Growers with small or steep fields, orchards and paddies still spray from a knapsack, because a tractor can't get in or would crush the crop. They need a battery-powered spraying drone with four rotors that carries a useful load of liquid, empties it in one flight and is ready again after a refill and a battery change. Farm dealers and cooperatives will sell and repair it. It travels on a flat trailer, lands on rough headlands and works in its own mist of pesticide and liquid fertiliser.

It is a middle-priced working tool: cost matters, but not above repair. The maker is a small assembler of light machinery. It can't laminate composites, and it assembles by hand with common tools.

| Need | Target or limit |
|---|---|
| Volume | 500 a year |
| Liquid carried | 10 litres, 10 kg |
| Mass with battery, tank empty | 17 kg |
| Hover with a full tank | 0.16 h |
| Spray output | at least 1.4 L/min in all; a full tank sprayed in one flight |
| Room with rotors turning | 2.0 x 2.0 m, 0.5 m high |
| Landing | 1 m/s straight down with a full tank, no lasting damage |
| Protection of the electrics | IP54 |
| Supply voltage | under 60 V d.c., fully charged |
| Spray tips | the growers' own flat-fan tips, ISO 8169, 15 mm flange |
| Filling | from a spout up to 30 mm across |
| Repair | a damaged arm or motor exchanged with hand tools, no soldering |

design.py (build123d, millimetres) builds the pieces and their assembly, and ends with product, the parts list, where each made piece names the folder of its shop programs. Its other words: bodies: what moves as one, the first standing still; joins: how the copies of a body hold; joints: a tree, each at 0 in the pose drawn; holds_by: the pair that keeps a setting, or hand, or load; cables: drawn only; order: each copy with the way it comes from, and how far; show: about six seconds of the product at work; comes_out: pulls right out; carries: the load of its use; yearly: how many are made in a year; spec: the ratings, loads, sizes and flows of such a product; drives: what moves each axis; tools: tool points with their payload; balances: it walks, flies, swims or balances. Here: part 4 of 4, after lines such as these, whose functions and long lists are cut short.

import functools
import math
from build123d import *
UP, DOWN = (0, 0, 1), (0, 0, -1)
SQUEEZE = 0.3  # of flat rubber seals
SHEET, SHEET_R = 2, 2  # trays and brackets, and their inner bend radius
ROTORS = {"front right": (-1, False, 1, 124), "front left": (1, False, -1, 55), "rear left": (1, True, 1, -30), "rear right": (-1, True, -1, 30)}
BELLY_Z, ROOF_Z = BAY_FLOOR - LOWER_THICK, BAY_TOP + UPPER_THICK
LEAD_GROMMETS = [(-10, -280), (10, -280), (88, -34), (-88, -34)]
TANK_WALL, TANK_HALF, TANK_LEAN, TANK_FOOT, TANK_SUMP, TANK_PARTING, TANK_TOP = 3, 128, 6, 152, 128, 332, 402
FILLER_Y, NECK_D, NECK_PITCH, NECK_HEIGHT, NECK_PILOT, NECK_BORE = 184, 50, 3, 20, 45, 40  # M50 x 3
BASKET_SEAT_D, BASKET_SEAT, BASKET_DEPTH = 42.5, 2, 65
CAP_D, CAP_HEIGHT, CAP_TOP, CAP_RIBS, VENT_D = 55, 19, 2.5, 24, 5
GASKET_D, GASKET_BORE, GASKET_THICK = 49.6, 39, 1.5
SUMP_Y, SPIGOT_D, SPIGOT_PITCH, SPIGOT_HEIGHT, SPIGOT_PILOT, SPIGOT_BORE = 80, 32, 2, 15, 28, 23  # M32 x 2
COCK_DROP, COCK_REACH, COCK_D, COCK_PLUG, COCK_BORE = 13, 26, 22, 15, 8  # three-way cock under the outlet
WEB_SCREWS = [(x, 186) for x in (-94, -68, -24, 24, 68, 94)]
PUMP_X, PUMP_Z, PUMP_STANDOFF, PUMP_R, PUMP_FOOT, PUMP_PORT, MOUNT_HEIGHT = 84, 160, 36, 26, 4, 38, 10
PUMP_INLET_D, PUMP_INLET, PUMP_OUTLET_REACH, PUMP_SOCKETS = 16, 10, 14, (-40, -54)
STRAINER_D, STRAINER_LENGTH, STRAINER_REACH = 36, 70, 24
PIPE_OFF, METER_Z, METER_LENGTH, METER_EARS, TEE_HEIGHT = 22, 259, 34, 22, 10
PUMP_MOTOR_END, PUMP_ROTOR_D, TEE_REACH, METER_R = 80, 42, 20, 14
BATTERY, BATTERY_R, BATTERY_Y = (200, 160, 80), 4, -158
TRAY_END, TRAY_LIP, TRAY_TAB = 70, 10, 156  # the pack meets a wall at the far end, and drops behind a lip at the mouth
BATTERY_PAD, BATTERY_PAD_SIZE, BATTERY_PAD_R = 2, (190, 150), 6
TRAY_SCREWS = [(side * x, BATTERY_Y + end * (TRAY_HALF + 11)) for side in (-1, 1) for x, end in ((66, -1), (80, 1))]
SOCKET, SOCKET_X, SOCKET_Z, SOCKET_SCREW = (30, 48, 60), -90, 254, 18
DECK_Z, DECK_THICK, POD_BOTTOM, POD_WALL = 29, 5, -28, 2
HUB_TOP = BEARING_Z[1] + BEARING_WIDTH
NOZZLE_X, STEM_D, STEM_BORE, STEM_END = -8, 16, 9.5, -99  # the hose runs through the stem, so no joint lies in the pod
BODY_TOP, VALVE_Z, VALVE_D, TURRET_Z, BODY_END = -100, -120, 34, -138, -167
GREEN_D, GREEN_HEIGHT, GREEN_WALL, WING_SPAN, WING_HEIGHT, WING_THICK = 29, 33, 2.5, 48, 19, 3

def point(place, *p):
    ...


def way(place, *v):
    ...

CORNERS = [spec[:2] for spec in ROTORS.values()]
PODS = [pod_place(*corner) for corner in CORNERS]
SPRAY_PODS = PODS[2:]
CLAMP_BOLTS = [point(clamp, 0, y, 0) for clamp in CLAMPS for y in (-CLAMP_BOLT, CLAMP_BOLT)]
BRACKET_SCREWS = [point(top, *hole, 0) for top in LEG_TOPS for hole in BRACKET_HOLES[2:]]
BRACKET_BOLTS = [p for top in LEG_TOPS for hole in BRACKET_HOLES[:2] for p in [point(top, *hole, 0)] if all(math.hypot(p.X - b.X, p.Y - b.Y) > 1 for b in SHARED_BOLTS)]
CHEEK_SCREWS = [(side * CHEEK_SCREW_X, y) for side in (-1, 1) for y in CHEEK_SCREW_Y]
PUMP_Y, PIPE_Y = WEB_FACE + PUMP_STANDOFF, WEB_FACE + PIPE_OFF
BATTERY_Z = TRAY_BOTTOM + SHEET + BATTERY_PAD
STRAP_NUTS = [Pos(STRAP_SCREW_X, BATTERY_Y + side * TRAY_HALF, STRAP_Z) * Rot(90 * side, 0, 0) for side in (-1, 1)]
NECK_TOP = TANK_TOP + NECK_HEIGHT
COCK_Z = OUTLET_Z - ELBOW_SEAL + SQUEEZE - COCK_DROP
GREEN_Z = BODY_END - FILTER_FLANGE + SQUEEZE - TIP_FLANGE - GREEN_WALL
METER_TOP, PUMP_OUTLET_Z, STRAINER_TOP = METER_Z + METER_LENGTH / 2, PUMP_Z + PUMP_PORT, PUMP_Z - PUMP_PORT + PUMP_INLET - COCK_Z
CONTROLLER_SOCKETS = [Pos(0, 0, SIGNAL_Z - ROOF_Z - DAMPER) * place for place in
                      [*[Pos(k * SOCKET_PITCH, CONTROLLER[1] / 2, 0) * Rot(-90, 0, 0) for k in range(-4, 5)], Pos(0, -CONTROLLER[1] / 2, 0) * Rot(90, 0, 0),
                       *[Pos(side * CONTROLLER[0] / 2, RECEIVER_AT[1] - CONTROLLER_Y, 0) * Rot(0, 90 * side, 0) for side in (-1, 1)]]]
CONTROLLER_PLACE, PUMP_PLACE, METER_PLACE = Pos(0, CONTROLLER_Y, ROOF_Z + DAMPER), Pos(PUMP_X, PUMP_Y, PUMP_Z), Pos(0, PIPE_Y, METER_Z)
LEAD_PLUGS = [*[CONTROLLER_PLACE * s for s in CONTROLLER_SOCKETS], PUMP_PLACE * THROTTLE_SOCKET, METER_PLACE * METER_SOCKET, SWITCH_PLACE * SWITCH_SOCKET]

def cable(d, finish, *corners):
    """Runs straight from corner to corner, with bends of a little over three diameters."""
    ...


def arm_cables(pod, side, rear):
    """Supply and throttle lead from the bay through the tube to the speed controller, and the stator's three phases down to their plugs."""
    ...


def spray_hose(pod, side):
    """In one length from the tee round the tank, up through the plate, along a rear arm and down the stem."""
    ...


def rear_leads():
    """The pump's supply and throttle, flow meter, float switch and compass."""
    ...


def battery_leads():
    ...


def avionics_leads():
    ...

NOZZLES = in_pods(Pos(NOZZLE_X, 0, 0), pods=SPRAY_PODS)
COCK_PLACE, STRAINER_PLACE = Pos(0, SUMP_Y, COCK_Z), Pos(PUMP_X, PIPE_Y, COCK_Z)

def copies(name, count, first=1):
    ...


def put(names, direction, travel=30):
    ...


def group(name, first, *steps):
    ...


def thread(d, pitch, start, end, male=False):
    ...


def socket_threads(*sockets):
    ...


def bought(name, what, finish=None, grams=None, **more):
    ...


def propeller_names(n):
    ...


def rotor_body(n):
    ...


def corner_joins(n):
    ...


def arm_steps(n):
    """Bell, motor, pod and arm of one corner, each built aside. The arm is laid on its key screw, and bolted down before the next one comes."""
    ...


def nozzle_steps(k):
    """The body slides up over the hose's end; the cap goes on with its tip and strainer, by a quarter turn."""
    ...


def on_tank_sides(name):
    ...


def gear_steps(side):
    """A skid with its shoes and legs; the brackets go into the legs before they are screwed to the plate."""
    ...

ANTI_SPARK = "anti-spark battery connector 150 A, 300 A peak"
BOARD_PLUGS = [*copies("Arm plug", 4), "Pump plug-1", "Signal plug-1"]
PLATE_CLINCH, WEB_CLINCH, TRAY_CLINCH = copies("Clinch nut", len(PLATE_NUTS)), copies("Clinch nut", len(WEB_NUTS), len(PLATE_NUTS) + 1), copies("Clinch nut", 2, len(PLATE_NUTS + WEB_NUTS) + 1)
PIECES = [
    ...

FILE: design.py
    bought("Battery strap", "webbing strap 25 mm with an adjustable side-release buckle and eyelets", "black fabric", 22, material="fabric"),
    bought("Battery socket", ANTI_SPARK, "black plastic", 70, threads=[thread(4, 0.7, (0, 0, z), (0, -8, z)) for z in (-SOCKET_SCREW, SOCKET_SCREW)]), bought("Battery plug", ANTI_SPARK, "black plastic", 35),
    bought("Battery terminal", "press-fit board screw terminal M6 250 A, 25 pins, with ring lug", "brass", 20), bought("Arm plug", "XT60PW socket with its keyed plug 60 A", "yellow plastic", 9),
    bought("Pump plug", "XT30PW socket with its keyed plug 15 A", "yellow plastic", 3), bought("Signal plug", "JST XH side-entry socket with its keyed plug, 4 poles", "white plastic", 1),
    bought("Flight controller", "spraying flight controller 5 V 3 W with inertial units and barometers", "aluminium", 85, threads=socket_threads(*CONTROLLER_SOCKETS)),
    bought("Damping pad", "self-adhesive damping foam 3 mm", "black foam", material="foam"),
    bought("Satellite receiver", "satellite receiver 5 V", "white plastic", 34), bought("Compass", "potted self-adhesive compass module 5 V", "black plastic", 4),

    bought("Radio link", "radio receiver with data link 2.4 GHz 5 V", "dark grey plastic", 26),
    bought("Mounting tape", "acrylic foam tape 30 x 30 x 1", "grey foam", material="foam"), bought("Status lamp", "self-adhesive status LED module 5 V 1 W", "clear", 8)]

product = {
    "name": "Agricultural spraying quadcopter, 10 litres",
    "yearly": 500,
    "pieces": {name: spec for piece in PIECES for name, spec in piece.items()},
    "bodies": {"frame": ["Lower plate-1"], **{f"{name} propeller": rotor_body(n) for n, name in enumerate(ROTORS)},
               "pump rotor": ["Pump rotor-1"], "filler cap": ["Filler cap-1", "Cap gasket-1", "Vent-1"], "cock handle": ["Cock handle-1"]},
    "joins": [
        *[join for n in range(4) for join in corner_joins(n)],
        *[[nut, sheet, "press"] for nuts, sheet in ((PLATE_CLINCH, "Lower plate-1"), (WEB_CLINCH, "Pump bracket-1"), (TRAY_CLINCH, "Battery tray-1")) for nut in nuts],
        *[[name, "Lower plate-1", "snap"] for name in [*copies("Grommet", len(LEAD_GROMMETS)), *copies("Slot grommet", 2)]],
        *[[name, f"{('Right', 'Left')[k // 2]} cheek-1", "glue"] for k, name in enumerate(copies("Cable guide", 4))], ["Compass-1", "Pump bracket-1", "glue"], ["Edge clip-1", "Pump bracket-1", "clamp"],
        ["Switch seal-1", "Tank-1", "press"], ["Float switch-1", "Switch seal-1", "press"],
        *[[name, "Power board-1", "solder"] for name in BOARD_PLUGS], *[[name, "Power board-1", "press"] for name in copies("Battery terminal", 2)],
        ["Hood gasket-1", "Lower plate-1", "glue"], *[[name, "Board hood-1", "glue"] for name in ["Front seal-1", *copies("Side seal", 2)]],
        # Hot-plate welds, drawn as they lie after melting and without their beads
        *[[name, "Tank-1", "weld"] for name in ["Filler neck-1", "Sump spigot-1", *copies("Tank boss", 4)]],
        *[[name, boss, "press"] for name, boss in zip(copies("Tank insert", 4), copies("Tank boss", 4))],
        ["Vent-1", "Filler cap-1", "snap"], ["Battery pad-1", "Battery tray-1", "glue"], ["Status lamp-1", "Lower plate-1", "glue"],
        *[[name, "Upper plate-1", "glue"] for name in ["Damping pad-1", *copies("Mounting tape", 2)]],
        ["Flight controller-1", "Damping pad-1", "glue"], ["Satellite receiver-1", "Mounting tape-1", "glue"], ["Radio link-1", "Mounting tape-2", "glue"]],
    "joints": [
        *[{"name": f"{name} rotor", "type": "hinge", "on": "frame", "moves": f"{name} propeller", "at": list(point(pod, 0, 0, HUB_TOP)), "axis": [0, 0, 1]} for name, pod in zip(ROTORS, PODS)],
        {"name": "pump", "type": "hinge", "on": "frame", "moves": "pump rotor", "at": list(point(PUMP_PLACE, -PUMP_MOTOR_END, 0, 0)), "axis": [1, 0, 0]},
        # The cock shuts the tank at -90, feeds the pump at 0 and drains the tank at 90.
        {"name": "cock", "type": "hinge", "on": "frame", "moves": "cock handle", "at": list(COCK_PLACE.position), "axis": [1, 0, 0], "range": [-90, 90], "holds_by": ["Drain cock-1", "Cock handle-1"]},
        {"name": "filler", "type": "screw", "on": "frame", "moves": "filler cap", "at": [0, FILLER_Y, NECK_TOP], "axis": [0, 0, 1], "pitch": NECK_PITCH, "range": [0, round(360 * (CAP_HEIGHT - CAP_TOP - GASKET_THICK + SQUEEZE) / NECK_PITCH)], "comes_out": True}],
    # 100 rpm/V is 0.095 N m/A: 3 N m at the motor's 32 A, and 5 at the controller's limit. With a full tank, 29 kg, a rotor hovers at 71 N, 3,300 rpm and 2.35 to 2.75 N m.
    # Full throttle gives 122 N at 4,370 rpm on 51.8 V, 1.7 times the weight. A charged pack could give 144 N, but the flight controller caps its throttle at 88%. The two tips spray 1 L/min at 0.12 MPa and 1.6 at 0.3.
    "drives": [*[{"joint": f"{name} rotor", "by": [f"Stator-{n + 1}", f"Rotor magnets-{n + 1}"], "rated": 3, "peak": 5, "speed": 26200} for n, name in enumerate(ROTORS)],
               {"joint": "pump", "by": ["Pump-1", "Pump rotor-1"], "rated": 0.15, "peak": 0.3, "speed": 18000}],
    # The centre of mass lies 5 ahead of the rotors' centre with a full tank and 52 with an empty one, when the front rotors lift 55%.
    "tools": [{"on": "Tank-1", "at": [0, SUMP_Y, 290], "payload_kg": 10}],
    "balances": True,
    # Rails
    #   51.8 V (58.8 charged, 48 under load at the landing reserve), 72 A in hover, 200 A peak for seconds: battery with its 150 A fuse,
    #     150 A anti-spark plug (the isolator), two 6 AWG leads, 250 A terminals, power board.
    #   51.8 V, 50 A peak to each arm: XT60 plug, two 12 AWG wires in the tube, 80 A speed controller, three bullet plugs and 12 AWG phase wires, stator.
    #   51.8 V, 1.2 A (2.5 at peak torque) behind a 2 A fuse: XT30 plug, two-core lead, sealed 4 A plug, the pump's own controller (44 to 61 V).
    #   5 V, twice 0.75 A from the board's two 1 A, 100 V step-down regulators, with the battery's voltage divided down: four-core lead, flight controller and its sensors.
    # The flight controller feeds and reads the satellite receiver, compass, radio link, status lamp, flow meter and float switch, and sends throttle
    # pulses to the four speed controllers and the pump, each by a plug of its own. Disarming by radio stops all five. There are no brakes or encoders.
    "cables": [
        *[run for pod, corner in zip(PODS, CORNERS) for run in arm_cables(pod, *corner)],
        *battery_leads(), *avionics_leads(), *rear_leads(),
        cable(12, "clear", (0, SUMP_Y + COCK_REACH, COCK_Z), (0, PIPE_Y, COCK_Z), (PUMP_X - STRAINER_REACH, PIPE_Y, COCK_Z)),
        cable(8, "black plastic", (PUMP_X - PUMP_OUTLET_REACH, PIPE_Y, PUMP_OUTLET_Z), (0, PIPE_Y, PUMP_OUTLET_Z), (0, PIPE_Y, METER_Z - METER_LENGTH / 2)),
        *[spray_hose(pod, side) for pod, (side, _) in zip(SPRAY_PODS, CORNERS[2:])]],
    "order": [
        {"put": ["Lower plate-1"]},
        put(PLATE_CLINCH, UP), put([*copies("Grommet", len(LEAD_GROMMETS)), *copies("Slot grommet", 2)], UP), put("Status lamp-1", DOWN),
        put(copies("Root clamp", 8), UP), put([*copies("Seat screw", 4), *copies("Key screw", 4)], DOWN),
        put(["Right cheek-1", "Left cheek-1"], DOWN), put(copies("Belly screw", len(CHEEK_SCREWS)), DOWN, BELLY_Z), *on_tank_sides("Cable guide"),
        *gear_steps(0), *gear_steps(1), put("@gear 1", DOWN), put("@gear 2", DOWN), put(copies("Bracket screw", len(BRACKET_SCREWS)), UP), put(copies("Bracket bolt", len(BRACKET_BOLTS)), DOWN),
        put(copies("Frame post", 2), UP), put(copies("Post screw", 2), DOWN),
        group("board", "Power board-1", put(BOARD_PLUGS, UP), put(copies("Battery terminal", 2), UP)),
        put("Hood gasket-1", UP), put(copies("Board spacer", 4), UP), put("@board", UP), put(copies("Board post", 4), UP), put(copies("Board screw", 4), DOWN),
        *[step for n in range(4) for step in arm_steps(n)],
        group("hood", "Board hood-1", put(["Front seal-1", *copies("Side seal", 2)], DOWN)), put("@hood", UP, 60),
        put("Upper plate-1", UP), put([*copies("Plate screw", len(CLAMP_BOLTS)), *copies("Post screw", 2, 3)], UP),
        put(["Damping pad-1", *copies("Mounting tape", 2)], UP), put(["Flight controller-1", "Satellite receiver-1", "Radio link-1"], UP),
        group("bracket", "Pump bracket-1", put(WEB_CLINCH, (0, -1, 0))),
        put("@bracket", DOWN), put("Compass-1", (0, 1, 0)), put("Edge clip-1", (1, 0, 0), 15),
        group("tray", "Battery tray-1", *[put(nut, way(place, 0, 0, 1), 10) for nut, place in zip(TRAY_CLINCH, STRAP_NUTS)],
              put("Battery pad-1", UP, 110), put("Battery socket-1", (0, -1, 0)), put(copies("Socket screw", 2), (0, 1, 0), 20)),
        put("@tray", DOWN, 110), put(copies("Belly screw", len(WEB_SCREWS + TRAY_SCREWS), len(CHEEK_SCREWS) + 1), DOWN, BELLY_Z),
        {"group": "pump", "steps": [{"put": ["Pump-1", "Pump rotor-1"]}, put("Strainer-1", DOWN)]},
        put(copies("Pump mount", 4), (0, 1, 0)), put("@pump", (0, 1, 0), 60), put(copies("Pump screw", 4), (0, 1, 0), 60),
        group("meter", "Flow meter-1", put("Port seal-1", UP), put("Tee-1", UP)), put("@meter", (0, 1, 0), 50), put(copies("Meter screw", 2), (0, 1, 0), 50),
        group("outlet", "Tank outlet-1", put("Elbow seal-1", DOWN), put(["Drain cock-1", "Cock handle-1"], DOWN), put("Outlet gasket-1", UP)),
        group("switch", "Float switch-1", put("Switch seal-1", DOWN)),
        group("tank", "Tank-1", put("Filler neck-1", UP), put("Sump spigot-1", DOWN), *on_tank_sides("Tank boss"), *on_tank_sides("Tank insert"), put("@outlet", DOWN), put("@switch", DOWN, 50)),
        put("@tank", UP, 340), *on_tank_sides("Tank bolt"),
        *[put(plug, way(place, 0, 0, 1), 8) for plug, place in zip(copies("Lead plug", len(LEAD_PLUGS)), LEAD_PLUGS)], put("Supply plug-1", UP, 8),
        put("Filler basket-1", UP, BASKET_DEPTH + 5), group("cap", "Filler cap-1", put("Cap gasket-1", DOWN), put("Vent-1", UP)), put("@cap", UP),
        *nozzle_steps(1), *nozzle_steps(2),
        put(copies("Canopy washer", 4), UP), put("Canopy-1", UP, 160), put(copies("Canopy washer", 4, 5), UP, 90), put(copies("Canopy screw", 4), UP, 90),
        put([propeller_names(n)[0] for n in range(4)], UP), put([propeller_names(n)[1] for n in range(4)], UP), put(copies("Propeller screw", 16), UP),
        {"put": ["Battery-1"], "path": [[0, 0, TRAY_LIP - SHEET - BATTERY_PAD + 0.5], [320, 0, 0]]}, put("Battery strap-1", (1, 0, 0)),
        *[put(screw, way(place, 0, 0, -1), 10) for screw, place in zip(copies("Strap screw", 2), STRAP_NUTS)], put("Battery plug-1", (1, 0, 0), 20)],
    "show": [
        {"move": {"filler": 1080, "cock": -90}, "seconds": 0.8}, {"move": {"filler": 0, "cock": 0}, "seconds": 0.8},
        {"move": {f"{name} rotor": 360 * spec[2] for name, spec in ROTORS.items()}, "seconds": 1.4},
        {"move": {**{f"{name} rotor": 3600 * spec[2] for name, spec in ROTORS.items()}, "pump": 2880}, "seconds": 3.5, "steady": True}],
    "carries": [{"on": ["Tank-1"], "newtons": 100}],
    # IP54: the board and its plugs lie under a gasketed hood; the other units are potted or plugged with seals, and the windings are varnished.
    # The loads on tank and battery are those of a full landing at 1 m/s, 8 g.
    "spec": {"grams": 17000, "volts": 51.8, "watts": 3700, "ip": 54, "run_hours": 0.16, "loads": [
        *[{"on": f"Motor mount-{n + 1}", "newtons": 225, "way": UP, "at": list(point(PODS[n], 0, 0, DECK_Z))} for n in (1, 2)],
        {"on": "Tank-1", "newtons": 900, "way": DOWN, "at": [0, SUMP_Y, TANK_SUMP]}, {"on": "Battery-1", "newtons": 330, "way": DOWN, "at": [0, BATTERY_Y, BATTERY_Z + BATTERY[2]]},
        {"on": "Nozzle stem-1", "newtons": 100, "way": (0, 1, 0), "at": list(point(NOZZLES[0], 0, 0, STEM_END))}], "flows": [
        {"of": "water", "bar": 0.03, "in": [0, FILLER_Y, TANK_TOP], "out": [0, SUMP_Y + COCK_REACH - 2, COCK_Z], "open": {"cock": 0}, "shut": {"cock": -90}, "bore": 3},
        *[{"of": "water", "bar": 4, "in": list(point(nozzle, 0, 0, BODY_TOP - 2)), "out": list(point(nozzle, 0, 0, GREEN_Z + GREEN_WALL - 3)), "bore": 1} for nozzle in NOZZLES]]},
}
